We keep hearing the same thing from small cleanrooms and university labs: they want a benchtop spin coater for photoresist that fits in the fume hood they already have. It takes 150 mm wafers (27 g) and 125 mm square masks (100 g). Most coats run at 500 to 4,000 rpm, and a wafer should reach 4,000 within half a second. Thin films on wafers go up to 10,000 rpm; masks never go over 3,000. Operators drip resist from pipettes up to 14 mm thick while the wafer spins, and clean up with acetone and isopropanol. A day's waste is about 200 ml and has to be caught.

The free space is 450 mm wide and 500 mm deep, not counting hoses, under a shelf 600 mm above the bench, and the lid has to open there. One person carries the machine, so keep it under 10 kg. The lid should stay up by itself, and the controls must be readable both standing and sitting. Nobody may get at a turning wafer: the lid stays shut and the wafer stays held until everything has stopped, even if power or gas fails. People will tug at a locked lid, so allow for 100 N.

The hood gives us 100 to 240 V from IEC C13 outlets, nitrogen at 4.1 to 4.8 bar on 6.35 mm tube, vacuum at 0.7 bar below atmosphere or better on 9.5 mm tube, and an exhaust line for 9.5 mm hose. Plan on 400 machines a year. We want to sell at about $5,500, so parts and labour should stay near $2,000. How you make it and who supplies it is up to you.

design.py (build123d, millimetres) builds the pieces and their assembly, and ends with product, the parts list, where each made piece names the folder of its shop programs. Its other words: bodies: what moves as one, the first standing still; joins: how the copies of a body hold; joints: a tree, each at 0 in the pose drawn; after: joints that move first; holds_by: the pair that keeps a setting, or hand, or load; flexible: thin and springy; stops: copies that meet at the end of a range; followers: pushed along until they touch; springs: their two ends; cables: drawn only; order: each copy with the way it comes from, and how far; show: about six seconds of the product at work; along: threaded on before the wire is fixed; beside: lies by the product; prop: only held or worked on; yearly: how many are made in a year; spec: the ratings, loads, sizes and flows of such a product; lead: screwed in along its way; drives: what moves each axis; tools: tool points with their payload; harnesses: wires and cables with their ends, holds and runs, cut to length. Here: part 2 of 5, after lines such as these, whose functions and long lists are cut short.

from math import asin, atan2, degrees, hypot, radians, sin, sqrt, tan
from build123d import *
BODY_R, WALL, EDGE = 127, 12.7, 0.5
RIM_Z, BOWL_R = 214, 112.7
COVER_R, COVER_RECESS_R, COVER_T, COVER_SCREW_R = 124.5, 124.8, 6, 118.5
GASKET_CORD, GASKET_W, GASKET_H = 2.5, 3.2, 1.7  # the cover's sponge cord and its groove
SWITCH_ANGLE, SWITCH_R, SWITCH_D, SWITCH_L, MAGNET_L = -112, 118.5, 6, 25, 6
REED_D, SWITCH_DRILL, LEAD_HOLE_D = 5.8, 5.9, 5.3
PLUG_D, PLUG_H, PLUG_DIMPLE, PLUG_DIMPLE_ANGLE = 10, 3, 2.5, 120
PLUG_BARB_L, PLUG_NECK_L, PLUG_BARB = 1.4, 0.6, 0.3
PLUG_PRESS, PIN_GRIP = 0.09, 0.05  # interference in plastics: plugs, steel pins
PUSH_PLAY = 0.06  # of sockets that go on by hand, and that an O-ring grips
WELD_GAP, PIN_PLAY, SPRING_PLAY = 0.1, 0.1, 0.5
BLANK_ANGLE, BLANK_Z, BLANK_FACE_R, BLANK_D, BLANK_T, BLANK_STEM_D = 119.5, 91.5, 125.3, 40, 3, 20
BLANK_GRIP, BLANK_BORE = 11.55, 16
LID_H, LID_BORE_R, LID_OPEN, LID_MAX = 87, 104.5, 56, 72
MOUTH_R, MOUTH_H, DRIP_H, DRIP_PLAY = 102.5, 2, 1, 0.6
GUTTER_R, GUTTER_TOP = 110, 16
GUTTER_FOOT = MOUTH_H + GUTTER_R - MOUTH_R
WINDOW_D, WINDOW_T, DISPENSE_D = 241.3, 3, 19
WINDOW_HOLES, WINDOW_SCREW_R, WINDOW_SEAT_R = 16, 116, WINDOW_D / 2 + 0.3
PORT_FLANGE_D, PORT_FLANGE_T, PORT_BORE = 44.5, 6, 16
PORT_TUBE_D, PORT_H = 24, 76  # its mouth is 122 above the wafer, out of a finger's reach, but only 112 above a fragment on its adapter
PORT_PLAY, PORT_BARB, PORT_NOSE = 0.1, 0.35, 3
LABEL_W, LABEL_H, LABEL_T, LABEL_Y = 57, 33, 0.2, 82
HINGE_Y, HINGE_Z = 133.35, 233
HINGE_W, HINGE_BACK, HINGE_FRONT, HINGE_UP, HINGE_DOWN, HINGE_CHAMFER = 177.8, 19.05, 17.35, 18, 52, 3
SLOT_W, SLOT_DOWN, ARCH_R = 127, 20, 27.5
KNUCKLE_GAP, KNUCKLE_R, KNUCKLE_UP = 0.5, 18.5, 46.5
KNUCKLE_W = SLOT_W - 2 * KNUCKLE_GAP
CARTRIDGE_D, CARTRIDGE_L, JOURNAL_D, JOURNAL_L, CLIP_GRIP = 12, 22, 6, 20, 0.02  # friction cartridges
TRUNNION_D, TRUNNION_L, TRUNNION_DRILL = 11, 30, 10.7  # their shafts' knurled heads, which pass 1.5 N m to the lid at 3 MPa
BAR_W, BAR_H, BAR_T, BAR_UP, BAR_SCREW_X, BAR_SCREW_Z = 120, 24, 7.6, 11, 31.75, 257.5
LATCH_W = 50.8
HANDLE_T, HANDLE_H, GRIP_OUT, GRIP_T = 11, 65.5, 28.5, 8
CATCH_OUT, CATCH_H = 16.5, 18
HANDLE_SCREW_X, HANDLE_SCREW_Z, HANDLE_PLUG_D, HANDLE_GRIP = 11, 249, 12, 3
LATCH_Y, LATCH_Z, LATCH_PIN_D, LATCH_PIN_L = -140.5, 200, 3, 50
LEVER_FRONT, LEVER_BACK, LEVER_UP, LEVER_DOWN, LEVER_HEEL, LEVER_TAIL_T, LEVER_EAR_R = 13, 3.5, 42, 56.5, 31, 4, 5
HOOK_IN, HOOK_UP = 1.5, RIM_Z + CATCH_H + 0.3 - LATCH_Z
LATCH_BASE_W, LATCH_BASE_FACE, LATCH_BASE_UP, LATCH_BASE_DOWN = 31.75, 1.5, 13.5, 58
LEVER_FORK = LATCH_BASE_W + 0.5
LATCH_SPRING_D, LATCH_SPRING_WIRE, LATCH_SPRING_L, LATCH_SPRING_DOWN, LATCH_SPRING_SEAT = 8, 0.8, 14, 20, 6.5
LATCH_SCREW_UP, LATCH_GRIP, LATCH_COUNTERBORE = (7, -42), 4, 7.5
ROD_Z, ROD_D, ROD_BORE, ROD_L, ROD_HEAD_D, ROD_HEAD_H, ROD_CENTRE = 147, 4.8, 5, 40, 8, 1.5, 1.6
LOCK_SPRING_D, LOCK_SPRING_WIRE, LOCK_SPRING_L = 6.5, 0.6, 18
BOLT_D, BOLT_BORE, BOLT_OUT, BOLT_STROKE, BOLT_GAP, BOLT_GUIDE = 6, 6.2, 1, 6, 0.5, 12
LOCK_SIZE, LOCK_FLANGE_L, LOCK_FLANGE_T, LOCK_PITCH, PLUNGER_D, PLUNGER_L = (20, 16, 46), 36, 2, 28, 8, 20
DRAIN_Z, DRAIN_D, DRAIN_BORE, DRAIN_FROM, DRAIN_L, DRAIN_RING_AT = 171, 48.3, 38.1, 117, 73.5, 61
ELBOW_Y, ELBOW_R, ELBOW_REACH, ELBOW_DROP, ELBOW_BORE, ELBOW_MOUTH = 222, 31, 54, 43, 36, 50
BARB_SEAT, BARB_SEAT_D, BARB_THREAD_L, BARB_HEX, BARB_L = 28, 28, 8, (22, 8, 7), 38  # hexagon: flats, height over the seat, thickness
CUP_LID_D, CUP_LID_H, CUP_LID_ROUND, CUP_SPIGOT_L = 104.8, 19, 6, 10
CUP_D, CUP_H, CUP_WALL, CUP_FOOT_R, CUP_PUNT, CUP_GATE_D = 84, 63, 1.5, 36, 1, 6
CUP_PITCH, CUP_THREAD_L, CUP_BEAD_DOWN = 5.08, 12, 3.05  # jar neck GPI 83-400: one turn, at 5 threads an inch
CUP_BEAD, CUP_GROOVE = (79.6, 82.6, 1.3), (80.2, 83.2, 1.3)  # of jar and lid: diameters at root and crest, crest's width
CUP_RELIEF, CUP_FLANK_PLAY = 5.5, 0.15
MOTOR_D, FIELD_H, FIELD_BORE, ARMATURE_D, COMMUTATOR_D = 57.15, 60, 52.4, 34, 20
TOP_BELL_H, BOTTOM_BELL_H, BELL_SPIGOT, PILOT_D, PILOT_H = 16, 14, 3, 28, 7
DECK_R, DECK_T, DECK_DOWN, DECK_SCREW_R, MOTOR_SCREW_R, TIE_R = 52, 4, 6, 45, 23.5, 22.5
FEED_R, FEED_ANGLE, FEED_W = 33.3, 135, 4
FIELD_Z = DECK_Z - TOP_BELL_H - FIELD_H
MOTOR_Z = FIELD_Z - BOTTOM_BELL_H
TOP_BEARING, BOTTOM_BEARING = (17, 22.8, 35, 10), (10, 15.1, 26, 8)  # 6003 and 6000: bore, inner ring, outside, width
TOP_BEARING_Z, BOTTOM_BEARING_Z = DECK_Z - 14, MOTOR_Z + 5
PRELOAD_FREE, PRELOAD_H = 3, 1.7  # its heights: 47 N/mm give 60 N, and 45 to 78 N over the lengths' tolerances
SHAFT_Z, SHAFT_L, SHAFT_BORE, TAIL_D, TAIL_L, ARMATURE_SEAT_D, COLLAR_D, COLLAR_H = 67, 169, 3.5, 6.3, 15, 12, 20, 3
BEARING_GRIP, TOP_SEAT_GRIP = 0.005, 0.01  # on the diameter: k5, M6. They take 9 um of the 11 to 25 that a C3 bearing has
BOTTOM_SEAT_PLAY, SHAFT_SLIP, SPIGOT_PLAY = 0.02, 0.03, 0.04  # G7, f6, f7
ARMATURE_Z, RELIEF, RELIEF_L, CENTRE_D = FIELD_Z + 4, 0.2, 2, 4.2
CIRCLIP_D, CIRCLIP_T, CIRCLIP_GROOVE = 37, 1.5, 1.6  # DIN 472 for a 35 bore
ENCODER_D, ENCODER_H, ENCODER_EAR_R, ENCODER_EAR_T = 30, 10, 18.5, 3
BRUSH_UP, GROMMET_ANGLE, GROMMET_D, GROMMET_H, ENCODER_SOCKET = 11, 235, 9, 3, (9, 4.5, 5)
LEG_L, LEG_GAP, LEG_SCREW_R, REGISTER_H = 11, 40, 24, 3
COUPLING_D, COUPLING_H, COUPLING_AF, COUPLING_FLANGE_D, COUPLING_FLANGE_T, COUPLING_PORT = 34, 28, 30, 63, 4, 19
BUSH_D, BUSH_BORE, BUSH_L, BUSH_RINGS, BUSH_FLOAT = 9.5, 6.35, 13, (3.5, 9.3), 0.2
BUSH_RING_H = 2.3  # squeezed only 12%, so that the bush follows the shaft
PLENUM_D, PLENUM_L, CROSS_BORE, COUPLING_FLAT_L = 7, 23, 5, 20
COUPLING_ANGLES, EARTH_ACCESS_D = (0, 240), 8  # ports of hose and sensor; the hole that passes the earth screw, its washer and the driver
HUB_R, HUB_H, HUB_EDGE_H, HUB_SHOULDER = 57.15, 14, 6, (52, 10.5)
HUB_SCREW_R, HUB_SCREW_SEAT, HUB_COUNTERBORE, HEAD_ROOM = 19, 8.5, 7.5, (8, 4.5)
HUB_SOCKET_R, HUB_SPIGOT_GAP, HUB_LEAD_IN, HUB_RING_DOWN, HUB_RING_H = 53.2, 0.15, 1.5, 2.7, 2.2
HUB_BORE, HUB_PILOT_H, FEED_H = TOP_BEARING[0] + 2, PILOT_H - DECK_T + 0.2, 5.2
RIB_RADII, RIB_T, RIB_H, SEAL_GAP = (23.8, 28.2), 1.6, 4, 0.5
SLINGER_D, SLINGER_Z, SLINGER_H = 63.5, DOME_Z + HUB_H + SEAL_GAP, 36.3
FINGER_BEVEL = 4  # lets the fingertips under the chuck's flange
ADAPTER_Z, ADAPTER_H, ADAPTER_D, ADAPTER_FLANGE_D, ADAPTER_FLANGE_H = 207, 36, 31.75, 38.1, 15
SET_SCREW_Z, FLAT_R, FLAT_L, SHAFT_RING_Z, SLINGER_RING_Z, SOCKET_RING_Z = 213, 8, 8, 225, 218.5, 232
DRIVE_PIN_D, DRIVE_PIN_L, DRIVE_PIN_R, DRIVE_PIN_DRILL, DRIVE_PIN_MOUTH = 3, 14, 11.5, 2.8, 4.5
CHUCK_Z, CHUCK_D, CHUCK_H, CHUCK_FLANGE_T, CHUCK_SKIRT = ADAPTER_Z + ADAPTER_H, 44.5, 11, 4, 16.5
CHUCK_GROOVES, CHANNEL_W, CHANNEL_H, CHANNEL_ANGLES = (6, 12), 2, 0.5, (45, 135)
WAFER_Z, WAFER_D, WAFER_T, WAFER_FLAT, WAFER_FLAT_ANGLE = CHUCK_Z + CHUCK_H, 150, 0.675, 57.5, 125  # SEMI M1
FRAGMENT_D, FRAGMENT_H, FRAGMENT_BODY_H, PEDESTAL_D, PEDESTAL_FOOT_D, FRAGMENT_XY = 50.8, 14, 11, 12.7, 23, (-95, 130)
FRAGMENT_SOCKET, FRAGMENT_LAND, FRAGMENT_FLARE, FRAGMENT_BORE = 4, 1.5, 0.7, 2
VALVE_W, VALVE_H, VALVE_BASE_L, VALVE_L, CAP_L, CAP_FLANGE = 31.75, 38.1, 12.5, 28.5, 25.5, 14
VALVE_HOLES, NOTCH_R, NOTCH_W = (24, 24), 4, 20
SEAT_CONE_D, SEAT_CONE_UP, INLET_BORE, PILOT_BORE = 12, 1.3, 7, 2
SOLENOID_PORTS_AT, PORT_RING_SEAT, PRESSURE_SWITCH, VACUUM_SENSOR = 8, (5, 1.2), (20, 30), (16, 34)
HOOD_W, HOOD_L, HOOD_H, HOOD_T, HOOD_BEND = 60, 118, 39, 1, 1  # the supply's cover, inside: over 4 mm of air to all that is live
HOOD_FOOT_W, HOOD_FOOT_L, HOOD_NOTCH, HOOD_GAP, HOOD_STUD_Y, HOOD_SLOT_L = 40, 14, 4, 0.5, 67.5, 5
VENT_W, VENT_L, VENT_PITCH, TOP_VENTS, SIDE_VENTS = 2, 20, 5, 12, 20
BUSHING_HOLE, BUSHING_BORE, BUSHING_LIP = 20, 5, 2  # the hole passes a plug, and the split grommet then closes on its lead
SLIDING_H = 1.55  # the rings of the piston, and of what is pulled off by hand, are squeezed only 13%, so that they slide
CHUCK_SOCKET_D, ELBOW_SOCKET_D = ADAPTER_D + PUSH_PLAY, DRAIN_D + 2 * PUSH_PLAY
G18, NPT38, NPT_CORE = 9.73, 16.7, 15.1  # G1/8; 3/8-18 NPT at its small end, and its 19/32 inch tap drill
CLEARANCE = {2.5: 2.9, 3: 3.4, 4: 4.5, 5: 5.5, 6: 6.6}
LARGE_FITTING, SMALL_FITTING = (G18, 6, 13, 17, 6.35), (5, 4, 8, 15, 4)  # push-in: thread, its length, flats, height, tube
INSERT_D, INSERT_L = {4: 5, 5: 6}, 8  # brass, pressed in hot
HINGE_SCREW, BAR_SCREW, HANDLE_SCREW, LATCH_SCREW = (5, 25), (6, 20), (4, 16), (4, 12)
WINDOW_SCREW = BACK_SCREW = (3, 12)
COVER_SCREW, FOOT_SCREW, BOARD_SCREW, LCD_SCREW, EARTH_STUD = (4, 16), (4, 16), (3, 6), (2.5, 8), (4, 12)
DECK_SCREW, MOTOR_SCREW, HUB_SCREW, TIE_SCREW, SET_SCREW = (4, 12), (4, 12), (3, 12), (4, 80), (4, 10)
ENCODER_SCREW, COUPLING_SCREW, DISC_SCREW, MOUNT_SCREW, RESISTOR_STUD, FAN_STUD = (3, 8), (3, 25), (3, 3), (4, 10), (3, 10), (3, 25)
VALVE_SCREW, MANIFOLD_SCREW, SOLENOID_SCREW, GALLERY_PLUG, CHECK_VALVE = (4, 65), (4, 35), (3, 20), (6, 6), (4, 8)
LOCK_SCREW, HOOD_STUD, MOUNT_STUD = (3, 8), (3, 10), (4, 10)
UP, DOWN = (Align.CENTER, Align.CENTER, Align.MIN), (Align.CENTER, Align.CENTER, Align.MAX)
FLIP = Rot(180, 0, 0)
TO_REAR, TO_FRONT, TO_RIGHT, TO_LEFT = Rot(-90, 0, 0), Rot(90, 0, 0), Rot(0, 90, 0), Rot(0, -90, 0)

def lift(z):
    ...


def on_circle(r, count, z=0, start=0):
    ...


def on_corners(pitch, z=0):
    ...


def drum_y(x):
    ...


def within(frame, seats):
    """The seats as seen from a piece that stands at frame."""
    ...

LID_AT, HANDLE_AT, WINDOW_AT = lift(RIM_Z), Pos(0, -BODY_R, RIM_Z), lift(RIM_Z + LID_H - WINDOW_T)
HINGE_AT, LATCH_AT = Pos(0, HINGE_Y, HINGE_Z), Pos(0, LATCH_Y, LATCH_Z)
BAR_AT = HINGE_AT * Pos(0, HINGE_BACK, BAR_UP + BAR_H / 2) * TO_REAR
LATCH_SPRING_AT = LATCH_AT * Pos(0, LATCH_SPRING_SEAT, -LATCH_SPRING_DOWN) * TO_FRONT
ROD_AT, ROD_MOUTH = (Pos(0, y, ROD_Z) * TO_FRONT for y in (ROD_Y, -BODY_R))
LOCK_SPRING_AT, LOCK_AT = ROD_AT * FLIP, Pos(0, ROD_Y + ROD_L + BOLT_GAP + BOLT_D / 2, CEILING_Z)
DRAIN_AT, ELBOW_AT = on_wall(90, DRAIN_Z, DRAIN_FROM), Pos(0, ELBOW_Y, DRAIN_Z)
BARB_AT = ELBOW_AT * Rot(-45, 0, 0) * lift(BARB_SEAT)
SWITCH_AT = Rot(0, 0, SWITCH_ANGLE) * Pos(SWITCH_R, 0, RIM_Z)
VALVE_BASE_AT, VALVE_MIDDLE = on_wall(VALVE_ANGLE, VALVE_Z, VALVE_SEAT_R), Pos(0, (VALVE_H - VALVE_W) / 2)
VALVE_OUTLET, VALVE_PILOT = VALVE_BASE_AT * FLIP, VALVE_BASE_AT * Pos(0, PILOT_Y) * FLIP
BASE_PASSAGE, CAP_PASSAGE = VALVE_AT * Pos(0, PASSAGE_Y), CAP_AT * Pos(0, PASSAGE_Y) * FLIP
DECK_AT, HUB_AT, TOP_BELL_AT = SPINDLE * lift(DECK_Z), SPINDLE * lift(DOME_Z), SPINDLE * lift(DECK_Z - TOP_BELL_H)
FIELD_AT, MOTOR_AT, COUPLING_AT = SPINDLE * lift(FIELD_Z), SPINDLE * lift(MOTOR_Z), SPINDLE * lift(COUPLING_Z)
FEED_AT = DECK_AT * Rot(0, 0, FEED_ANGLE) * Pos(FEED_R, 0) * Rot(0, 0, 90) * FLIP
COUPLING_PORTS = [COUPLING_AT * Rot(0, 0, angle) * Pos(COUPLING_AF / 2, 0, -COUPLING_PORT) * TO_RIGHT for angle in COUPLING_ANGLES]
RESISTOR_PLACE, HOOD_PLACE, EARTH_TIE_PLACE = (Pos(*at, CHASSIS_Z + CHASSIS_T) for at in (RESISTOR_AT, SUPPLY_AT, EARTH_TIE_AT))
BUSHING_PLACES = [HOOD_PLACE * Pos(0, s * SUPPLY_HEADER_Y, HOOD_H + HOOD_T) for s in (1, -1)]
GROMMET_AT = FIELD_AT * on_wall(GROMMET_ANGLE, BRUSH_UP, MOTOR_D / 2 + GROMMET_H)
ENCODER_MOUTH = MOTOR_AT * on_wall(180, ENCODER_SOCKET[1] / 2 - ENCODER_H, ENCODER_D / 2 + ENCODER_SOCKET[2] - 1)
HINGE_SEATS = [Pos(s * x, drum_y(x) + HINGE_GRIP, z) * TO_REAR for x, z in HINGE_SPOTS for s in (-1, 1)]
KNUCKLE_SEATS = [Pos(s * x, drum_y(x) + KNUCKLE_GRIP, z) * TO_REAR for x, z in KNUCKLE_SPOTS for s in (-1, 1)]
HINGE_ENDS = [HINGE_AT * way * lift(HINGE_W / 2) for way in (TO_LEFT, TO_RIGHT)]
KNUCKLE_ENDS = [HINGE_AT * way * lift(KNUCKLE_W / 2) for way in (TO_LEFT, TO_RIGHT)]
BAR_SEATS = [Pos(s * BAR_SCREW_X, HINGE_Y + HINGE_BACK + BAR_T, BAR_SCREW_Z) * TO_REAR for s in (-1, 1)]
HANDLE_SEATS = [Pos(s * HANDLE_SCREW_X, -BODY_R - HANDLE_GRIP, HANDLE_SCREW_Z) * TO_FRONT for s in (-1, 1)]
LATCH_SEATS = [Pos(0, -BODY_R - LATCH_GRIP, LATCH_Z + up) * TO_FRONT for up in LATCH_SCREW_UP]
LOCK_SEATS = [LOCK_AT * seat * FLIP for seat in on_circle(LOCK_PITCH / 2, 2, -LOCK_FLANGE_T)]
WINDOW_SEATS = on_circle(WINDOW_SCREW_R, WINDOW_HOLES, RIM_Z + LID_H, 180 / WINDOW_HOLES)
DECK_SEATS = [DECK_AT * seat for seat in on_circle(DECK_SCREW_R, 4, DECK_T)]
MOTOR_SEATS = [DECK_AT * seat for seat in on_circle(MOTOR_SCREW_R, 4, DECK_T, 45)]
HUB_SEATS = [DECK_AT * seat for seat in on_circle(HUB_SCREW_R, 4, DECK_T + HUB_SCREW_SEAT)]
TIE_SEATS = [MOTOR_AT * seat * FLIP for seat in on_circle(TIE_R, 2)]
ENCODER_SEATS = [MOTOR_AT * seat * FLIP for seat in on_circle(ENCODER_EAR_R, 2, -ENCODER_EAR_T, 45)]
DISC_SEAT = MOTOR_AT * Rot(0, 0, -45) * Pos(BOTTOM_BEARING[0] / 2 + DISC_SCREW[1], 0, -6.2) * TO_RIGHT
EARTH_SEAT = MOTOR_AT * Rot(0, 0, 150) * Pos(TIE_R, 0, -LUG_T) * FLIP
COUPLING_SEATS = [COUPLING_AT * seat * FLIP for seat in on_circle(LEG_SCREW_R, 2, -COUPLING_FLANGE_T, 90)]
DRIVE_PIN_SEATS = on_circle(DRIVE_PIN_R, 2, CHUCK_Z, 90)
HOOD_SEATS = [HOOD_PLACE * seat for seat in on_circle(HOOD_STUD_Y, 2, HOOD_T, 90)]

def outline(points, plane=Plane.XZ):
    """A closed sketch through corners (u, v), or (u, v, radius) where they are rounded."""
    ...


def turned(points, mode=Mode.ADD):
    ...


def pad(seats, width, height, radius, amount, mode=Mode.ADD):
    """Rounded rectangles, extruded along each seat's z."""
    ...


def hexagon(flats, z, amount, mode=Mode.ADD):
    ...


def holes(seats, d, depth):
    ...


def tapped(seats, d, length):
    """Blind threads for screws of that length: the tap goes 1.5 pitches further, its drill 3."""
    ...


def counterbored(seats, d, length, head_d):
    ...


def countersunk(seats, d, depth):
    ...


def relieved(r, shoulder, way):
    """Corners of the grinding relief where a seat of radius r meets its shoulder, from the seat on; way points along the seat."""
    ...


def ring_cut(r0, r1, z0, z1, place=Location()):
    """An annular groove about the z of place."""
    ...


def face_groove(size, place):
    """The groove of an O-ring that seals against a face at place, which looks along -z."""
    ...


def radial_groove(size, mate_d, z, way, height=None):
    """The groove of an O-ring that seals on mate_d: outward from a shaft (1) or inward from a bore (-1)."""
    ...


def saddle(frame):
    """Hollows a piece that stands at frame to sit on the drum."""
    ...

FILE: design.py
def make_supply_cover():
    """An earthed hood over the mains supply. Its slots are narrower than any sleeved lead."""
    x, y, top, inner, outer = HOOD_W / 2, HOOD_L / 2, HOOD_H + HOOD_T, HOOD_BEND, HOOD_BEND + HOOD_T
    side = [(x, HOOD_H, inner), (x, HOOD_GAP), (x + HOOD_T, HOOD_GAP), (x + HOOD_T, top, outer)]
    footed = [(y, HOOD_H, inner), (y, 0, outer), (y + HOOD_FOOT_L, 0), (y + HOOD_FOOT_L, HOOD_T), (y + HOOD_T, HOOD_T, inner),
              (y + HOOD_T, top, outer)]
    with BuildPart() as hood:
        for half, plane, reach in ((footed, Plane.YZ, x), (side, Plane.XZ, y)):
            section = outline([*half, *((-u, *rest) for u, *rest in reversed(half))], plane)
            extrude(section, reach - HOOD_BEND - HOOD_GAP, both=True)
        with Locations(*on_corners((HOOD_FOOT_W + x, HOOD_L + HOOD_FOOT_L))):
            Box(x, HOOD_FOOT_L + 2 * HOOD_BEND, HOOD_NOTCH, align=UP, mode=Mode.SUBTRACT)
        with BuildSketch(*[Plane(seat) for seat in within(HOOD_PLACE, HOOD_SEATS)]):
            SlotOverall(HOOD_SLOT_L, CLEARANCE[HOOD_STUD[0]])
        extrude(amount=-HOOD_T, mode=Mode.SUBTRACT)
        holes(within(HOOD_PLACE, BUSHING_PLACES), BUSHING_HOLE, HOOD_T)
        with BuildSketch(Plane.XY.offset(HOOD_H)), GridLocations(VENT_L + VENT_PITCH, VENT_PITCH, 2, TOP_VENTS):
            SlotOverall(VENT_L, VENT_W)
        extrude(amount=HOOD_T, mode=Mode.SUBTRACT)
        with BuildSketch(Plane.YZ), Locations((0, HOOD_H / 2)), GridLocations(VENT_PITCH, 0, SIDE_VENTS, 1):
            SlotOverall(VENT_L, VENT_W, rotation=90)
        extrude(amount=x + HOOD_T, both=True, mode=Mode.SUBTRACT)
    return hood.part


def make_supply_grommet():
    bore_r, hole_r, under = BUSHING_BORE / 2, BUSHING_HOLE / 2, -HOOD_T - BUSHING_LIP
    with BuildPart() as grommet:
        turned([(bore_r, under, 1), (hole_r + BUSHING_LIP, under, 1), (hole_r + BUSHING_LIP, BUSHING_LIP, 1), (bore_r, BUSHING_LIP, 1)])
        ring_cut(hole_r, hole_r + BUSHING_LIP, -HOOD_T, 0)
    return grommet.part


def make_cover_gasket():
    with BuildPart() as gasket:
        Torus(COVER_RECESS_R - GASKET_W / 2, GASKET_CORD / 2)
    return gasket.part


def make_port_plug():
    """Blanks the port for an optional dispense valve box. Its hollow stem is tight in the wall, and its barb snaps behind it."""
    r, tip = (BLANK_STEM_D + PLUG_PRESS) / 2, -BLANK_GRIP - PORT_NOSE
    with BuildPart() as plug:
        turned([(0, 0), (BLANK_D / 2 - EDGE, 0), (BLANK_D / 2, -EDGE), (BLANK_D / 2, -BLANK_T), (r, -BLANK_T), (r, -BLANK_GRIP),
                (r + PORT_BARB, -BLANK_GRIP), (r + PORT_BARB, -BLANK_GRIP - EDGE), (r - PORT_BARB, tip), (BLANK_BORE / 2, tip),
                (BLANK_BORE / 2, -BLANK_T), (0, -BLANK_T)])
    return plug.part


def flush_plug(d):
    """Keeps chemicals off the metal in a hole of diameter d: a sealing land, a neck, and a barb with its lead-in."""
    r, barb = (d + PLUG_PRESS) / 2, PLUG_BARB_L - PLUG_H
    with BuildPart() as plug:
        turned([(0, 0), (r, 0), (r, barb + PLUG_NECK_L), (r - PLUG_BARB, barb + PLUG_NECK_L), (r - PLUG_BARB, barb), (r, barb),
                (r, 1 - PLUG_H), (r - PLUG_BARB, -PLUG_H), (0, -PLUG_H)])
    return plug.part


def make_hinge_plug():
    """The dimple starts the screw that draws it."""
    with BuildPart() as plug:
        add(flush_plug(PLUG_D))
        Cone(0, PLUG_DIMPLE / 2, PLUG_DIMPLE / 2 / tan(radians(PLUG_DIMPLE_ANGLE / 2)), align=DOWN, mode=Mode.SUBTRACT)
    return plug.part


def make_handle_plug():
    """Two more of these cover the hinge's cartridges."""
    return flush_plug(HANDLE_PLUG_D)


def make_sensor_plug():
    return flush_plug(SWITCH_D)


# Lid, hinge and latch

def make_lid_ring():
    """Shut, its gutter empties all round, over a drip edge into the trough; open, it leads the last film to the rear."""
    seat_z = LID_H - WINDOW_T
    with BuildPart() as lid:
        section = outline([
            (MOUTH_R, -DRIP_H), (BOWL_R - DRIP_PLAY, 0), (BODY_R - EDGE, 0), (BODY_R, EDGE),
            (BODY_R, LID_H - EDGE), (BODY_R - EDGE, LID_H), (WINDOW_SEAT_R, LID_H), (WINDOW_SEAT_R, seat_z), (LID_BORE_R, seat_z),
            (GUTTER_R, GUTTER_TOP), (GUTTER_R, GUTTER_FOOT), (MOUTH_R, MOUTH_H)], Plane.XZ.rotated((0, 0, 180)))
        revolve(section, Axis.Z)
        face_groove("173", lift(seat_z))
        holes(within(LID_AT, [SWITCH_AT * FLIP]), SWITCH_D, PLUG_H + MAGNET_L)
        holes(within(LID_AT, [SWITCH_AT * FLIP]), SWITCH_DRILL, PLUG_H + MAGNET_L + 1)
        tapped(within(LID_AT, WINDOW_SEATS), *WINDOW_SCREW)
        tapped(within(LID_AT, KNUCKLE_SEATS), *HINGE_SCREW)
        tapped(within(LID_AT, HANDLE_SEATS), *HANDLE_SCREW)
    return lid.part


def make_window():
    with BuildPart() as window:
        Cylinder(WINDOW_D / 2, WINDOW_T, align=UP)
        Hole(DISPENSE_D / 2)
        countersunk(within(WINDOW_AT, WINDOW_SEATS), 3, WINDOW_T)
    return window.part


def make_dispense_bush():
    """Snaps into the window, and leads a pipette to the middle of the wafer."""
    neck_r, barb_r, under = (DISPENSE_D - PORT_PLAY) / 2, DISPENSE_D / 2 + PORT_BARB, -WINDOW_T - PORT_PLAY / 2
    with BuildPart() as bush:
        turned([(PORT_BORE / 2, under - PORT_NOSE), (neck_r - PORT_BARB, under - PORT_NOSE), (barb_r, under - EDGE), (barb_r, under),
                (neck_r, under), (neck_r, 0), (PORT_FLANGE_D / 2, 0), (PORT_FLANGE_D / 2, PORT_FLANGE_T, 1),
                (PORT_TUBE_D / 2, PORT_FLANGE_T, 3), (PORT_TUBE_D / 2, PORT_H, 1), (PORT_BORE / 2, PORT_H, 2)])
    return bush.part


def make_window_label():
    with BuildPart() as label:
        pad([Location()], LABEL_W, LABEL_H, 1, LABEL_T)
    return label.part


def make_body_hinge_block():
    with BuildPart() as block:
        side = outline([(-HINGE_FRONT, -HINGE_DOWN), (HINGE_BACK, -HINGE_DOWN), (HINGE_BACK, HINGE_UP),
                        (HINGE_CHAMFER - HINGE_FRONT, HINGE_UP), (-HINGE_FRONT, HINGE_UP - HINGE_CHAMFER)], Plane.YZ)
        extrude(side, HINGE_W / 2, both=True)
        with Locations(lift(-SLOT_DOWN)):
            Box(SLOT_W, 3 * HINGE_BACK, SLOT_DOWN + HINGE_UP, align=UP, mode=Mode.SUBTRACT)
        with Locations(Rot(-LID_MAX, 0, 0) * Pos(0, HINGE_BACK + BAR_T, BAR_UP)):  # the stop bar lands on this bevel
            Box(SLOT_W, 2 * BAR_T, BAR_H, align=UP, mode=Mode.SUBTRACT)
        saddle(HINGE_AT)
        holes([Pos(0, HINGE_BACK, DRAIN_Z - HINGE_Z) * TO_REAR], 2 * ARCH_R, HINGE_BACK + HINGE_FRONT)
        holes(within(HINGE_AT, HINGE_ENDS[:1]), CARTRIDGE_D, HINGE_W)
        counterbored(within(HINGE_AT, HINGE_SEATS), *HINGE_SCREW, PLUG_D)
    return block.part


def make_lid_hinge_block():
    with BuildPart() as block:
        side = outline([(-HINGE_BACK, -KNUCKLE_R), (HINGE_BACK, -KNUCKLE_R, KNUCKLE_R), (HINGE_BACK, KNUCKLE_UP),
                        (-HINGE_BACK, KNUCKLE_UP)], Plane.YZ)
        extrude(side, KNUCKLE_W / 2, both=True)
        saddle(HINGE_AT)
        holes(within(HINGE_AT, KNUCKLE_ENDS), TRUNNION_D, TRUNNION_L)
        holes(within(HINGE_AT, KNUCKLE_ENDS), TRUNNION_DRILL, TRUNNION_L + 1)
        counterbored(within(HINGE_AT, KNUCKLE_SEATS), *HINGE_SCREW, PLUG_D)
        tapped(within(HINGE_AT, BAR_SEATS), *BAR_SCREW)
    return block.part


def knurled(d, length):
    """A straight knurl below z = 0, for a hole of diameter d."""
    Cylinder((d + PIN_GRIP) / 2, length, align=DOWN)  # its teeth bite 0.15 deep
    with Locations(*[seat * Rot(0, 0, 45) for seat in on_circle((d + PIN_GRIP) / 2, 2 * d)]):
        Box(0.4, 0.4, length, align=DOWN, mode=Mode.SUBTRACT)


def make_cartridge_case():
    with BuildPart() as case:
        knurled(CARTRIDGE_D, CARTRIDGE_L)
        holes([lift(-CARTRIDGE_L) * FLIP], JOURNAL_D - CLIP_GRIP, JOURNAL_L + PIN_PLAY)  # friction clips
    return case.part


def make_cartridge_shaft():
    with BuildPart() as shaft:
        knurled(TRUNNION_D, TRUNNION_L)
        Cylinder(JOURNAL_D / 2, JOURNAL_L, align=UP)
    return shaft.part


def make_stop_bar():
    with BuildPart() as bar:
        pad([Location()], BAR_W, BAR_H, 1.5, BAR_T)
        holes(within(BAR_AT, BAR_SEATS), CLEARANCE[6], BAR_T)
    return bar.part


def make_lid_handle():
    back, under = BODY_R - drum_y(LATCH_W / 2) + 1, HANDLE_H - GRIP_T - 1
    with BuildPart() as handle:
        side = outline([(back, EDGE), (back, HANDLE_H), (-HANDLE_T, HANDLE_H), (-GRIP_OUT, HANDLE_H - 1, 2), (-GRIP_OUT, under, 1),
                        (-HANDLE_T, under - 2, 6.5), (-HANDLE_T, CATCH_H), (-CATCH_OUT, CATCH_H), (-CATCH_OUT, CATCH_H / 2),
                        (-HANDLE_T, EDGE)], Plane.YZ)
        extrude(side, LATCH_W / 2, both=True)
        saddle(HANDLE_AT)
        counterbored(within(HANDLE_AT, HANDLE_SEATS), 4, HANDLE_T, HANDLE_PLUG_D)
    return handle.part


def make_latch_base():
    back = -LATCH_Y - drum_y(LATCH_BASE_W / 2) + 1
    with BuildPart() as base:
        side = outline([(back, -LATCH_BASE_DOWN), (back, LATCH_BASE_UP), (-LEVER_BACK, LATCH_BASE_UP), (-LEVER_BACK, 0.3),
                        (-2, -6), (LATCH_BASE_FACE, -9, 3.5), (LATCH_BASE_FACE, -LATCH_BASE_DOWN)], Plane.YZ)
        extrude(side, LATCH_BASE_W / 2, both=True)
        saddle(LATCH_AT)
        holes([TO_RIGHT * lift(LATCH_W / 2)], LATCH_PIN_D - PIN_GRIP, LATCH_W)
        holes(within(LATCH_AT, [LATCH_SPRING_AT * FLIP]), LATCH_SPRING_D + SPRING_PLAY, LATCH_SPRING_L)
        holes(within(LATCH_AT, [ROD_AT]), LOCK_SPRING_D + SPRING_PLAY, LOCK_SPRING_L)
        holes(within(LATCH_AT, [ROD_AT]), CLEARANCE[ROD_BORE], ROD_L)
        counterbored(within(LATCH_AT, LATCH_SEATS), 4, LATCH_BASE_W, LATCH_COUNTERBORE)
    return base.part


def make_latch_lever():
    """A rocker: pressing its foot swings the hook off the lid's catch."""
    tail = LEVER_TAIL_T - LEVER_FRONT
    with BuildPart() as lever:
        ears = outline([(-LEVER_BACK, -2 * LEVER_EAR_R), (LEVER_EAR_R, -LEVER_EAR_R + 1, 4), (LEVER_EAR_R, LEVER_EAR_R - 1, 4),
                        (-LEVER_BACK, 2 * LEVER_EAR_R)], Plane.YZ)
        extrude(ears, LATCH_W / 2, both=True)
        Box(LEVER_FORK, 4 * LEVER_EAR_R, 5 * LEVER_EAR_R, mode=Mode.SUBTRACT)
        side = outline([(-LEVER_FRONT, -LEVER_DOWN, 1), (tail, -LEVER_DOWN), (tail, -LEVER_HEEL - 4), (-LEVER_BACK, -LEVER_HEEL),
                        (-LEVER_BACK, HOOK_UP), (HOOK_IN, HOOK_UP), (HOOK_IN, HOOK_UP + 1.5), (-LEVER_BACK - 1, LEVER_UP),
                        (-LEVER_FRONT, LEVER_UP, 1)], Plane.YZ)
        extrude(side, LATCH_W / 2, both=True)
        holes([TO_RIGHT * lift(LATCH_W / 2)], LATCH_PIN_D + PIN_PLAY, LATCH_W)
        holes(within(LATCH_AT, [LATCH_SPRING_AT * FLIP]), LATCH_SPRING_D + 2 * SPRING_PLAY, LATCH_SPRING_L)
    return lever.part


def make_lock_rod():
    """The lever's tail pushes it in by its crowned head. With the bolt behind it, the hook moves 0.3 of the 4.5 that free the lid."""
    r, head_r = ROD_D / 2, ROD_HEAD_D / 2
    with BuildPart() as rod:
        turned([(0, -ROD_L), (r - 0.3, -ROD_L), (r, 1 - ROD_L), (r, 0), (head_r, 0), (head_r, ROD_HEAD_H / 2), (1, ROD_HEAD_H, 5),
                (0, ROD_HEAD_H)])
        with Locations(lift(-ROD_L)):
            Cone(ROD_CENTRE / 2, 0, ROD_CENTRE / 2 / tan(radians(30)), align=UP, mode=Mode.SUBTRACT)
    return rod.part


def make_lock_body():
    """A magnet keeps the bolt at either end without current; a contact closes when it is right out."""
    width, depth, height = LOCK_SIZE
    with BuildPart() as body:
        pad([Location()], LOCK_FLANGE_L, depth, 3, -LOCK_FLANGE_T)
        pad([Location()], width, depth, 1, -height)
        holes([Location()], BOLT_D + PIN_PLAY, BOLT_GUIDE)
        holes([lift(-BOLT_GUIDE)], PLUNGER_D + PIN_PLAY, PLUNGER_L + BOLT_STROKE)
        holes(within(LOCK_AT, LOCK_SEATS), CLEARANCE[LOCK_SCREW[0]], LOCK_FLANGE_T)
    return body.part


def make_lock_bolt():
    r, shoulder = BOLT_D / 2, -BOLT_GUIDE - BOLT_STROKE
    with BuildPart() as bolt:
        turned([(0, shoulder - PLUNGER_L), (PLUNGER_D / 2, shoulder - PLUNGER_L), (PLUNGER_D / 2, shoulder), (r, shoulder),
                (r, BOLT_OUT - EDGE), (r - EDGE, BOLT_OUT), (0, BOLT_OUT)])
    return bolt.part


# Drain

def make_drain_pipe():
    with BuildPart() as pipe:
        turned([(DRAIN_BORE / 2, 0), (DRAIN_D / 2, 0), (DRAIN_D / 2, DRAIN_L - 1), (DRAIN_D / 2 - EDGE, DRAIN_L), (DRAIN_BORE / 2, DRAIN_L)])
        radial_groove("031", ELBOW_SOCKET_D, DRAIN_RING_AT, -1, SLIDING_H)
    return pipe.part


def make_drain_elbow():
    """Pushes onto the drain pipe, cup down for use; it is turned up or pulled off for transport."""
    inlet, outlet = Pos(0, -ELBOW_REACH) * TO_FRONT, lift(-ELBOW_DROP) * FLIP
    with BuildPart() as elbow:
        with BuildSketch():
            Circle(ELBOW_R)
            Rectangle(2 * ELBOW_R, ELBOW_R, align=(Align.CENTER, Align.MAX), mode=Mode.SUBTRACT)
        revolve(axis=Axis.X, revolution_arc=90)
        for mouth, length in ((inlet, ELBOW_REACH), (outlet, ELBOW_DROP)):
            with Locations(mouth):
                Cylinder(ELBOW_R, length, align=DOWN)
        with Locations(inlet):
            CounterSinkHole(ELBOW_SOCKET_D / 2, ELBOW_MOUTH / 2, DRAIN_FROM + DRAIN_L - ELBOW_Y + ELBOW_REACH, 60)
        holes([inlet], DRAIN_BORE, ELBOW_REACH - 1)
        holes([outlet], DRAIN_D + WELD_GAP, CUP_SPIGOT_L + 0.5)
        holes([outlet], ELBOW_BORE, ELBOW_DROP + 1)
        barb = ELBOW_AT.inverse() * BARB_AT
        holes([barb * FLIP], BARB_SEAT_D, 5)
        holes([barb], NPT38, BARB_THREAD_L + 3)
        holes([barb], NPT_CORE, BARB_SEAT + NPT_CORE / 2)
    return elbow.part

def jar_thread(root_d, crest_d, crest_w, start, mode):
    """One right-handed turn with 30 degree flanks, rising from start."""
    root_r, crest_r = root_d / 2 - EDGE, crest_d / 2
    root_w = crest_w + 2 * (crest_r - root_r) * tan(radians(30))
    section = outline([(root_r, -root_w / 2), (crest_r, -crest_w / 2), (crest_r, crest_w / 2), (root_r, root_w / 2)],
                      Plane(start * Plane.XZ.location))
    with BuildLine(mode=Mode.PRIVATE) as turn:
        Helix(CUP_PITCH, CUP_PITCH, crest_r)
    sweep(section, start * turn.line, is_frenet=True, mode=mode)


def make_cup_lid():
    top, core_r = CUP_LID_H + CUP_SPIGOT_L, CUP_GROOVE[0] / 2
    with BuildPart() as lid:
        turned([(core_r, 0), (CUP_LID_D / 2, 0, CUP_LID_ROUND), (CUP_LID_D / 2, CUP_LID_H, 2), (DRAIN_D / 2, CUP_LID_H),
                (DRAIN_D / 2, top), (ELBOW_BORE / 2, top), (ELBOW_BORE / 2, CUP_THREAD_L), (core_r, CUP_THREAD_L)])
        ring_cut(core_r, CUP_GROOVE[1] / 2 + RELIEF, CUP_THREAD_L - CUP_RELIEF, CUP_THREAD_L)
        for k in (-1, 0, 1):
            jar_thread(*CUP_GROOVE, lift(k * CUP_PITCH), Mode.SUBTRACT)
    return lid.part


def make_drain_cup():
    """A jar that stands on a ring round its raised floor."""
    r, neck_r, floor, foot = CUP_D / 2, CUP_BEAD[0] / 2, CUP_PUNT - CUP_H, -CUP_BEAD_DOWN - CUP_PITCH
    tight = 360 * (CUP_THREAD_L + foot + CUP_FLANK_PLAY) / CUP_PITCH
    with BuildPart() as cup:
        turned([(0, floor), (CUP_FOOT_R - CUP_PUNT, floor), (CUP_FOOT_R, -CUP_H), (r - 1, -CUP_H, 3), (r, -CUP_THREAD_L - EDGE),
                (neck_r, -CUP_THREAD_L - EDGE), (neck_r, 0), (neck_r - CUP_WALL, 0), (neck_r - CUP_WALL, -CUP_THREAD_L - 2),
                (r - CUP_WALL, -CUP_THREAD_L - 3), (r - 1 - CUP_WALL, floor + CUP_WALL, 1.5), (0, floor + CUP_WALL)])
        ring_cut(1, CUP_GATE_D / 2, floor, floor + EDGE)  # the well round its gate
        jar_thread(*CUP_BEAD, Rot(0, 0, tight) * lift(foot), Mode.ADD)
    return cup.part


def make_exhaust_barb():
    shoulder, ridge = BARB_HEX[1], BARB_L - 10
    with BuildPart() as barb:
        turned([(0, -BARB_THREAD_L), (NPT38 / 2, -BARB_THREAD_L), (NPT38 / 2, shoulder), (5, shoulder), (5, ridge), (5.8, ridge),
                (4.5, BARB_L), (0, BARB_L)])
        hexagon(*BARB_HEX)
        Hole(3.4)
    return barb.part


# Spindle

def make_shaft():
    """Hollow for the vacuum; ground between centres. The armature is bonded on its seat, against the collar."""
    low_z, collar_z = BOTTOM_BEARING_Z - SHAFT_Z, TOP_BEARING_Z - SHAFT_Z
    seat_z, under_z, nose_z = low_z + BOTTOM_BEARING[3], collar_z - COLLAR_H, collar_z + TOP_BEARING[3]
    low_r, top_r = ((bearing[0] + BEARING_GRIP) / 2 for bearing in (BOTTOM_BEARING, TOP_BEARING))
    disc_r, nose_r = ((bearing[0] - SHAFT_SLIP) / 2 for bearing in (BOTTOM_BEARING, TOP_BEARING))
    seat_r = (ARMATURE_SEAT_D - SHAFT_SLIP) / 2
    with BuildPart() as shaft:
        turned([(0, 0), (TAIL_D / 2 - 0.3, 0), (TAIL_D / 2, 0.8), (TAIL_D / 2, TAIL_L), (disc_r - EDGE, TAIL_L), (disc_r, TAIL_L + EDGE),
                (disc_r, low_z - 1), (low_r, low_z), *relieved(low_r, seat_z, -1), (seat_r - RELIEF, seat_z), (seat_r, seat_z + 1),
                *relieved(seat_r, under_z, -1), (COLLAR_D / 2, under_z), (COLLAR_D / 2, collar_z), *relieved(top_r, collar_z, 1)[::-1],
                (top_r, nose_z), (nose_r, nose_z + 1), (nose_r, SHAFT_L - 2), (nose_r - 0.7, SHAFT_L), (0, SHAFT_L)])
        with Locations(FLIP, lift(SHAFT_L)):
            CounterSinkHole(SHAFT_BORE / 2, CENTRE_D / 2, SHAFT_L / 2, 60)
        with Locations(*[seat * TO_RIGHT for seat in on_circle(FLAT_R, 2, SET_SCREW_Z - SHAFT_Z)]):
            Box(FLAT_L, FLAT_L, 1, align=UP, mode=Mode.SUBTRACT)
    return shaft.part


def make_top_end_bell():
    """Its bearing is pressed in between a shoulder and a circlip, and locates the shaft."""
    bore, _, outside, width = TOP_BEARING
    floor, top = TOP_BEARING_Z + width - FIELD_Z - FIELD_H, TOP_BELL_H + PILOT_H
    spigot_r, pilot_r, seat_r = (FIELD_BORE - SPIGOT_PLAY) / 2, (PILOT_D - SPIGOT_PLAY) / 2, (outside - TOP_SEAT_GRIP) / 2
    with BuildPart() as bell:
        turned([(seat_r + EDGE, -BELL_SPIGOT), (spigot_r - EDGE, -BELL_SPIGOT), (spigot_r, EDGE - BELL_SPIGOT), (spigot_r, 0),
                (MOTOR_D / 2, 0), (MOTOR_D / 2, TOP_BELL_H - EDGE), (MOTOR_D / 2 - EDGE, TOP_BELL_H), (pilot_r, TOP_BELL_H),
                (pilot_r, top - EDGE), (pilot_r - EDGE, top), (bore / 2 + 0.25, top), (bore / 2 + 0.25, floor + 1),
                (outside / 2 - 2.5, floor + 1), (outside / 2 - 2.5, floor), (seat_r, floor), (seat_r, EDGE - BELL_SPIGOT)])
        ring_cut(bore / 2, CIRCLIP_D / 2, floor - width - CIRCLIP_GROOVE, floor - width)
        tapped(within(TOP_BELL_AT, MOTOR_SEATS), *MOTOR_SCREW)
        tapped(within(TOP_BELL_AT, TIE_SEATS), *TIE_SCREW)
    return bell.part


def make_bottom_end_bell():
    """Its bearing slides in the seat, so that the wave washer preloads the pair."""
    bore, _, outside, _ = BOTTOM_BEARING
    floor, top = BOTTOM_BEARING_Z - PRELOAD_H - MOTOR_Z, BOTTOM_BELL_H + BELL_SPIGOT
    spigot_r, seat_r = (FIELD_BORE - SPIGOT_PLAY) / 2, (outside + BOTTOM_SEAT_PLAY) / 2
    with BuildPart() as bell:
        turned([(bore / 2 + 1, 0), (MOTOR_D / 2 - EDGE, 0), (MOTOR_D / 2, EDGE), (MOTOR_D / 2, BOTTOM_BELL_H), (spigot_r, BOTTOM_BELL_H),
                (spigot_r, top - EDGE), (spigot_r - EDGE, top), (seat_r + EDGE, top), (seat_r, top - EDGE), (seat_r, floor),
                (bore / 2 + 1, floor)])
        holes(within(MOTOR_AT, TIE_SEATS), CLEARANCE[4], top)
        tapped(within(MOTOR_AT, ENCODER_SEATS), *ENCODER_SCREW)
        tapped(within(MOTOR_AT, COUPLING_SEATS), *COUPLING_SCREW)
        tapped(within(MOTOR_AT, [EARTH_SEAT]), *BOARD_SCREW)
    return bell.part


def make_motor_field():
    """Steel tube with two arc magnets, two brush holders and a grommet for their leads."""
    with BuildPart() as field:
        with BuildSketch(Plane.XY.offset(22)):
            Circle(FIELD_BORE / 2)
            Circle(ARMATURE_D / 2 + 0.5, mode=Mode.SUBTRACT)
            Rectangle(MOTOR_D, 12, mode=Mode.SUBTRACT)
        extrude(amount=34)
        turned([(FIELD_BORE / 2, 0), (MOTOR_D / 2, 0), (MOTOR_D / 2, FIELD_H), (FIELD_BORE / 2, FIELD_H)])
        with Locations(*[seat * TO_RIGHT for seat in on_circle(COMMUTATOR_D / 2 + 0.05, 2, BRUSH_UP, 90)]):
            Box(8, 5, 6, align=UP)
            with Locations(lift(4)):
                Cylinder(6, 19, align=UP)
        with Locations(*within(FIELD_AT, [GROMMET_AT])):
            Cylinder(GROMMET_D / 2, GROMMET_H + 1, align=DOWN)
    return field.part


def make_motor_armature():
    foot, top = ARMATURE_Z - FIELD_Z, TOP_BEARING_Z - COLLAR_H - FIELD_Z
    bore_r = ARMATURE_SEAT_D / 2
    with BuildPart() as armature:
        turned([(bore_r, foot), (COMMUTATOR_D / 2, foot), (COMMUTATOR_D / 2, 18), (15, 18, 3), (15, 24), (ARMATURE_D / 2, 24),
                (ARMATURE_D / 2, 54), (15, 54), (15, top, 3), (bore_r + EDGE, top), (bore_r, top - EDGE)])
        with Locations(*on_circle(ARMATURE_D / 2, 11, 24)):
            Box(3, 1.6, 30, align=UP, mode=Mode.SUBTRACT)
    return armature.part


def make_encoder_body():
    with BuildPart() as body:
        Cylinder(ENCODER_D / 2, ENCODER_H, align=DOWN)
        with BuildSketch():
            SlotCenterToCenter(2 * ENCODER_EAR_R, 7, rotation=45)
        extrude(amount=-ENCODER_EAR_T)
        with Locations(*within(MOTOR_AT, [ENCODER_MOUTH])):
            Box(*ENCODER_SOCKET, align=DOWN)
        ring_cut(5, ENCODER_D / 2 - 1.5, 1 - ENCODER_H, -1)
        Hole(5.5)
        holes(within(MOTOR_AT, ENCODER_SEATS), CLEARANCE[3], ENCODER_EAR_T)
        holes(within(MOTOR_AT, [DISC_SEAT * FLIP]), CLEARANCE[3], ENCODER_D / 2)  # for the hub's set screw
    return body.part


def make_encoder_disc():
    r = BOTTOM_BEARING[0] / 2 + 0.02
    with BuildPart() as disc:
        turned([(r, -8.5), (7, -8.5), (7, -4), (12.5, -4), (12.5, -3.4), (7, -3.4), (7, -2), (r, -2)])
        holes(within(MOTOR_AT, [DISC_SEAT]), DISC_SCREW[0], DISC_SCREW[1] + 1)
    return disc.part


def make_vacuum_coupling():
    """Its two legs straddle the encoder, and their register centres it on the end bell."""
    bore_r, register_r, top = (BUSH_D + BUSH_FLOAT) / 2, (MOTOR_D + SPIGOT_PLAY) / 2, LEG_L + REGISTER_H
    with BuildPart() as coupling:
        turned([(0, -COUPLING_H), (COUPLING_D / 2, -COUPLING_H), (COUPLING_D / 2, -COUPLING_FLANGE_T),
                (COUPLING_FLANGE_D / 2, -COUPLING_FLANGE_T), (COUPLING_FLANGE_D / 2, top), (register_r + EDGE, top),
                (register_r, top - EDGE), (register_r, LEG_L), (bore_r, LEG_L), (bore_r, -BUSH_L),
                (PLENUM_D / 2, -BUSH_L), (PLENUM_D / 2, -PLENUM_L), (0, -PLENUM_L)])
        Box(2 * COUPLING_FLANGE_D, LEG_GAP, top, align=UP, mode=Mode.SUBTRACT)
        for down in BUSH_RINGS:
            radial_groove("110", BUSH_D, -down, 1, BUSH_RING_H)
        ports = within(COUPLING_AT, COUPLING_PORTS)
        with Locations(*ports):
            Box(COUPLING_FLAT_L, COUPLING_D, 5, align=UP, mode=Mode.SUBTRACT)
        tapped(ports, *LARGE_FITTING[:2])
        holes(ports, CROSS_BORE, COUPLING_AF / 2)
        holes(within(COUPLING_AT, COUPLING_SEATS), CLEARANCE[COUPLING_SCREW[0]], COUPLING_FLANGE_T + LEG_L)
        holes(within(COUPLING_AT, [EARTH_SEAT * FLIP]), EARTH_ACCESS_D, COUPLING_FLANGE_T + LEG_L)
    return coupling.part


def make_vacuum_bush():
    """Floats in two O-rings, which keep it from turning, and seals on the shaft's tail by its close gap.

    Once the valve has shut, that gap lets air back in and frees the wafer.
    """
    with BuildPart() as bush:
        turned([(BUSH_BORE / 2, -BUSH_L), (BUSH_D / 2 - 0.4, -BUSH_L), (BUSH_D / 2, 1 - BUSH_L), (BUSH_D / 2, 0), (BUSH_BORE / 2, 0)])
    return bush.part


def make_deck():
    with BuildPart() as deck:
        Cylinder(DECK_R, DECK_T, align=UP)
        Hole(PILOT_D / 2)
        holes(within(DECK_AT, DECK_SEATS), CLEARANCE[DECK_SCREW[0]], DECK_T)
        countersunk(within(DECK_AT, MOTOR_SEATS), 4, DECK_T)
        holes(within(DECK_AT, HUB_SEATS), 3, HUB_SCREW_SEAT + DECK_T)
        holes(within(DECK_AT, [FEED_AT]), 5, DECK_T)
    return deck.part


def make_stationary_seal():
    """Plugs the dome. Its O-ring is squeezed between spigot and bore, and so puts no load on the screws."""
    spigot_r, pilot_z = HUB_SOCKET_R - HUB_SPIGOT_GAP, HUB_PILOT_H - DECK_DOWN
    with BuildPart() as seal:
        turned([(PILOT_D / 2, -DECK_DOWN), (spigot_r, -DECK_DOWN), (spigot_r, 0), (HUB_R, 0), (HUB_R, HUB_EDGE_H, 4), (*HUB_SHOULDER, 8),
                (SLINGER_D / 2 + 1, HUB_H), (HUB_BORE / 2, HUB_H), (HUB_BORE / 2, pilot_z), (PILOT_D / 2, pilot_z)])
        for r in RIB_RADII:
            turned([(r - RIB_T / 2, HUB_H), (r + RIB_T / 2, HUB_H), (r + RIB_T / 2, HUB_H + RIB_H), (r - RIB_T / 2, HUB_H + RIB_H)])
        radial_groove("155", 2 * HUB_SOCKET_R, -HUB_RING_DOWN, -1, HUB_RING_H)
        # Purge channel from the deck's feed to the shaft
        with BuildSketch(Plane.XY.offset(-DECK_DOWN)):
            with Locations(Rot(0, 0, FEED_ANGLE) * Pos(FEED_R / 2, 0)):
                SlotCenterToCenter(FEED_R, FEED_W)
        extrude(amount=FEED_H, mode=Mode.SUBTRACT)
        holes([seat * FLIP for seat in within(HUB_AT, DECK_SEATS)], *HEAD_ROOM)
        counterbored(within(HUB_AT, HUB_SEATS), HUB_SCREW[0], HUB_H, HUB_COUNTERBORE)
    return seal.part


def make_shaft_adapter():
    bore_r, flange_r, head_r = TOP_BEARING[0] / 2, ADAPTER_FLANGE_D / 2, ADAPTER_D / 2
    floor = SHAFT_Z + SHAFT_L - ADAPTER_Z
    with BuildPart() as adapter:
        turned([(bore_r + EDGE, 0), (flange_r, 0), (flange_r, ADAPTER_FLANGE_H - 1.5), (flange_r - EDGE, ADAPTER_FLANGE_H),
                (head_r, ADAPTER_FLANGE_H), (head_r, ADAPTER_H - 1.5), (head_r - EDGE, ADAPTER_H), (SHAFT_BORE / 2, ADAPTER_H),
                (SHAFT_BORE / 2, floor), (bore_r, floor), (bore_r, EDGE)])
        radial_groove("017", 2 * bore_r, SHAFT_RING_Z - ADAPTER_Z, 1)
        radial_groove("024", CHUCK_SOCKET_D, SOCKET_RING_Z - ADAPTER_Z, -1, SLIDING_H)
        holes([lift(SET_SCREW_Z - ADAPTER_Z) * TO_RIGHT * lift(flange_r + 1)], 4, ADAPTER_FLANGE_D + 2)
        pins = within(lift(ADAPTER_Z), DRIVE_PIN_SEATS)
        holes(pins, DRIVE_PIN_D, DRIVE_PIN_L / 2)
        holes(pins, DRIVE_PIN_DRILL, DRIVE_PIN_L / 2 + 1)
    return adapter.part


def make_rotating_seal():
    """Its three rings run between the stationary seal's ribs without touching."""
    seat_r, shoulder = (ADAPTER_FLANGE_D + PUSH_PLAY) / 2, ADAPTER_Z + ADAPTER_FLANGE_H - SLINGER_Z
    neck_r, mouth_r = ADAPTER_D / 2 + 0.5, ADAPTER_FLANGE_D / 2
    with BuildPart() as seal:
        turned([(seat_r + EDGE, 0), (SLINGER_D / 2, 0), (SLINGER_D / 2, SLINGER_H - FINGER_BEVEL),
                (SLINGER_D / 2 - FINGER_BEVEL, SLINGER_H), (mouth_r, SLINGER_H), (mouth_r, shoulder + 4),
                (neck_r, shoulder + 4), (neck_r, shoulder), (seat_r, shoulder), (seat_r, 1)])
        for r in RIB_RADII:
            ring_cut(r - RIB_T / 2 - SEAL_GAP, r + RIB_T / 2 + SEAL_GAP, 0, RIB_H)
        radial_groove("029", ADAPTER_FLANGE_D, SLINGER_RING_Z - SLINGER_Z, 1, SLIDING_H)
    return seal.part


def make_chuck():
    """Turns loosely on the two drive pins until they find their holes; only then does the adapter's O-ring grip it."""
    socket_r, skirt_r = CHUCK_SOCKET_D / 2, ADAPTER_FLANGE_D / 2 - 0.1
    with BuildPart() as chuck:
        turned([(SHAFT_BORE / 2, 0), (socket_r, 0), (socket_r, 2 - CHUCK_SKIRT), (socket_r + 0.7, -CHUCK_SKIRT), (skirt_r, -CHUCK_SKIRT),
                (skirt_r, 0), (SLINGER_D / 2, 0), (SLINGER_D / 2, CHUCK_FLANGE_T, 2), (CHUCK_D / 2, CHUCK_FLANGE_T + 2, 1),
                (CHUCK_D / 2, CHUCK_H - EDGE), (CHUCK_D / 2 - EDGE, CHUCK_H), (SHAFT_BORE / 2, CHUCK_H)])
        face_groove("028", lift(CHUCK_H))
        # Shallow channels spread the vacuum under the wafer
        with BuildSketch(Plane.XY.offset(CHUCK_H)):
            for r in reversed(CHUCK_GROOVES):
                Circle(r + CHANNEL_W / 2)
                Circle(r - CHANNEL_W / 2, mode=Mode.SUBTRACT)
            for angle in CHANNEL_ANGLES:
                Rectangle(2 * CHUCK_GROOVES[-1], CHANNEL_W, rotation=angle)
        extrude(amount=-CHANNEL_H, mode=Mode.SUBTRACT)
        with Locations(*[seat * FLIP for seat in within(lift(CHUCK_Z), DRIVE_PIN_SEATS)]):
            Cylinder((DRIVE_PIN_D + PIN_PLAY) / 2, DRIVE_PIN_L / 2 + 1, align=DOWN, mode=Mode.SUBTRACT)
            Cone(0, DRIVE_PIN_MOUTH / 2, DRIVE_PIN_MOUTH / 2, align=DOWN, mode=Mode.SUBTRACT)
    return chuck.part


def make_fragment_adapter():
    """The vacuum draws its socket's floor onto the chuck's O-ring; its own small one holds pieces from 10 mm."""
    socket_r = (CHUCK_D + PUSH_PLAY) / 2
    with BuildPart() as adapter:
        turned([(FRAGMENT_BORE / 2, FRAGMENT_SOCKET), (socket_r, FRAGMENT_SOCKET), (socket_r, FRAGMENT_SOCKET - FRAGMENT_LAND),
                (socket_r + FRAGMENT_FLARE, 0), (FRAGMENT_D / 2, 0), (FRAGMENT_D / 2, FRAGMENT_BODY_H, 1), (PEDESTAL_FOOT_D / 2, FRAGMENT_BODY_H),
                (PEDESTAL_D / 2, FRAGMENT_H), (FRAGMENT_BORE / 2, FRAGMENT_H)])
        face_groove("011", lift(FRAGMENT_H))
    return adapter.part


def make_wafer():
    with BuildPart() as wafer:
        with BuildSketch():
            Circle(WAFER_D / 2)
            with Locations((sqrt(WAFER_D**2 - WAFER_FLAT**2) / 2, 0)):
                Rectangle(WAFER_D, WAFER_D, align=(Align.MIN, Align.CENTER), mode=Mode.SUBTRACT)
        extrude(amount=WAFER_T)
    return wafer.part


# Vacuum valve and gas

def valve_block(length):
    """The outline and the four screw holes that base, body and cap share."""
    pad([VALVE_MIDDLE], VALVE_W, VALVE_H, 1, length)
    holes(on_corners(VALVE_HOLES, length), CLEARANCE[VALVE_SCREW[0]], length)


def make_valve_base():
    """Carries the two hose fittings, so that body and cap come off for cleaning while the hoses stay on."""
    outlet, pilot, passage = within(VALVE_BASE_AT, [VALVE_OUTLET, VALVE_PILOT, BASE_PASSAGE])
    with BuildPart() as base:
        valve_block(VALVE_BASE_L)
        tapped([outlet], *LARGE_FITTING[:2])
        holes([outlet], INLET_BORE, VALVE_BASE_L)
        face_groove("014", lift(VALVE_BASE_L))
        holes([pilot], INSERT_D[SMALL_FITTING[0]], INSERT_L + 1)
        holes([passage], PILOT_BORE, VALVE_BASE_L - INSERT_L)
        holes([passage], *PORT_RING_SEAT)
    return base.part
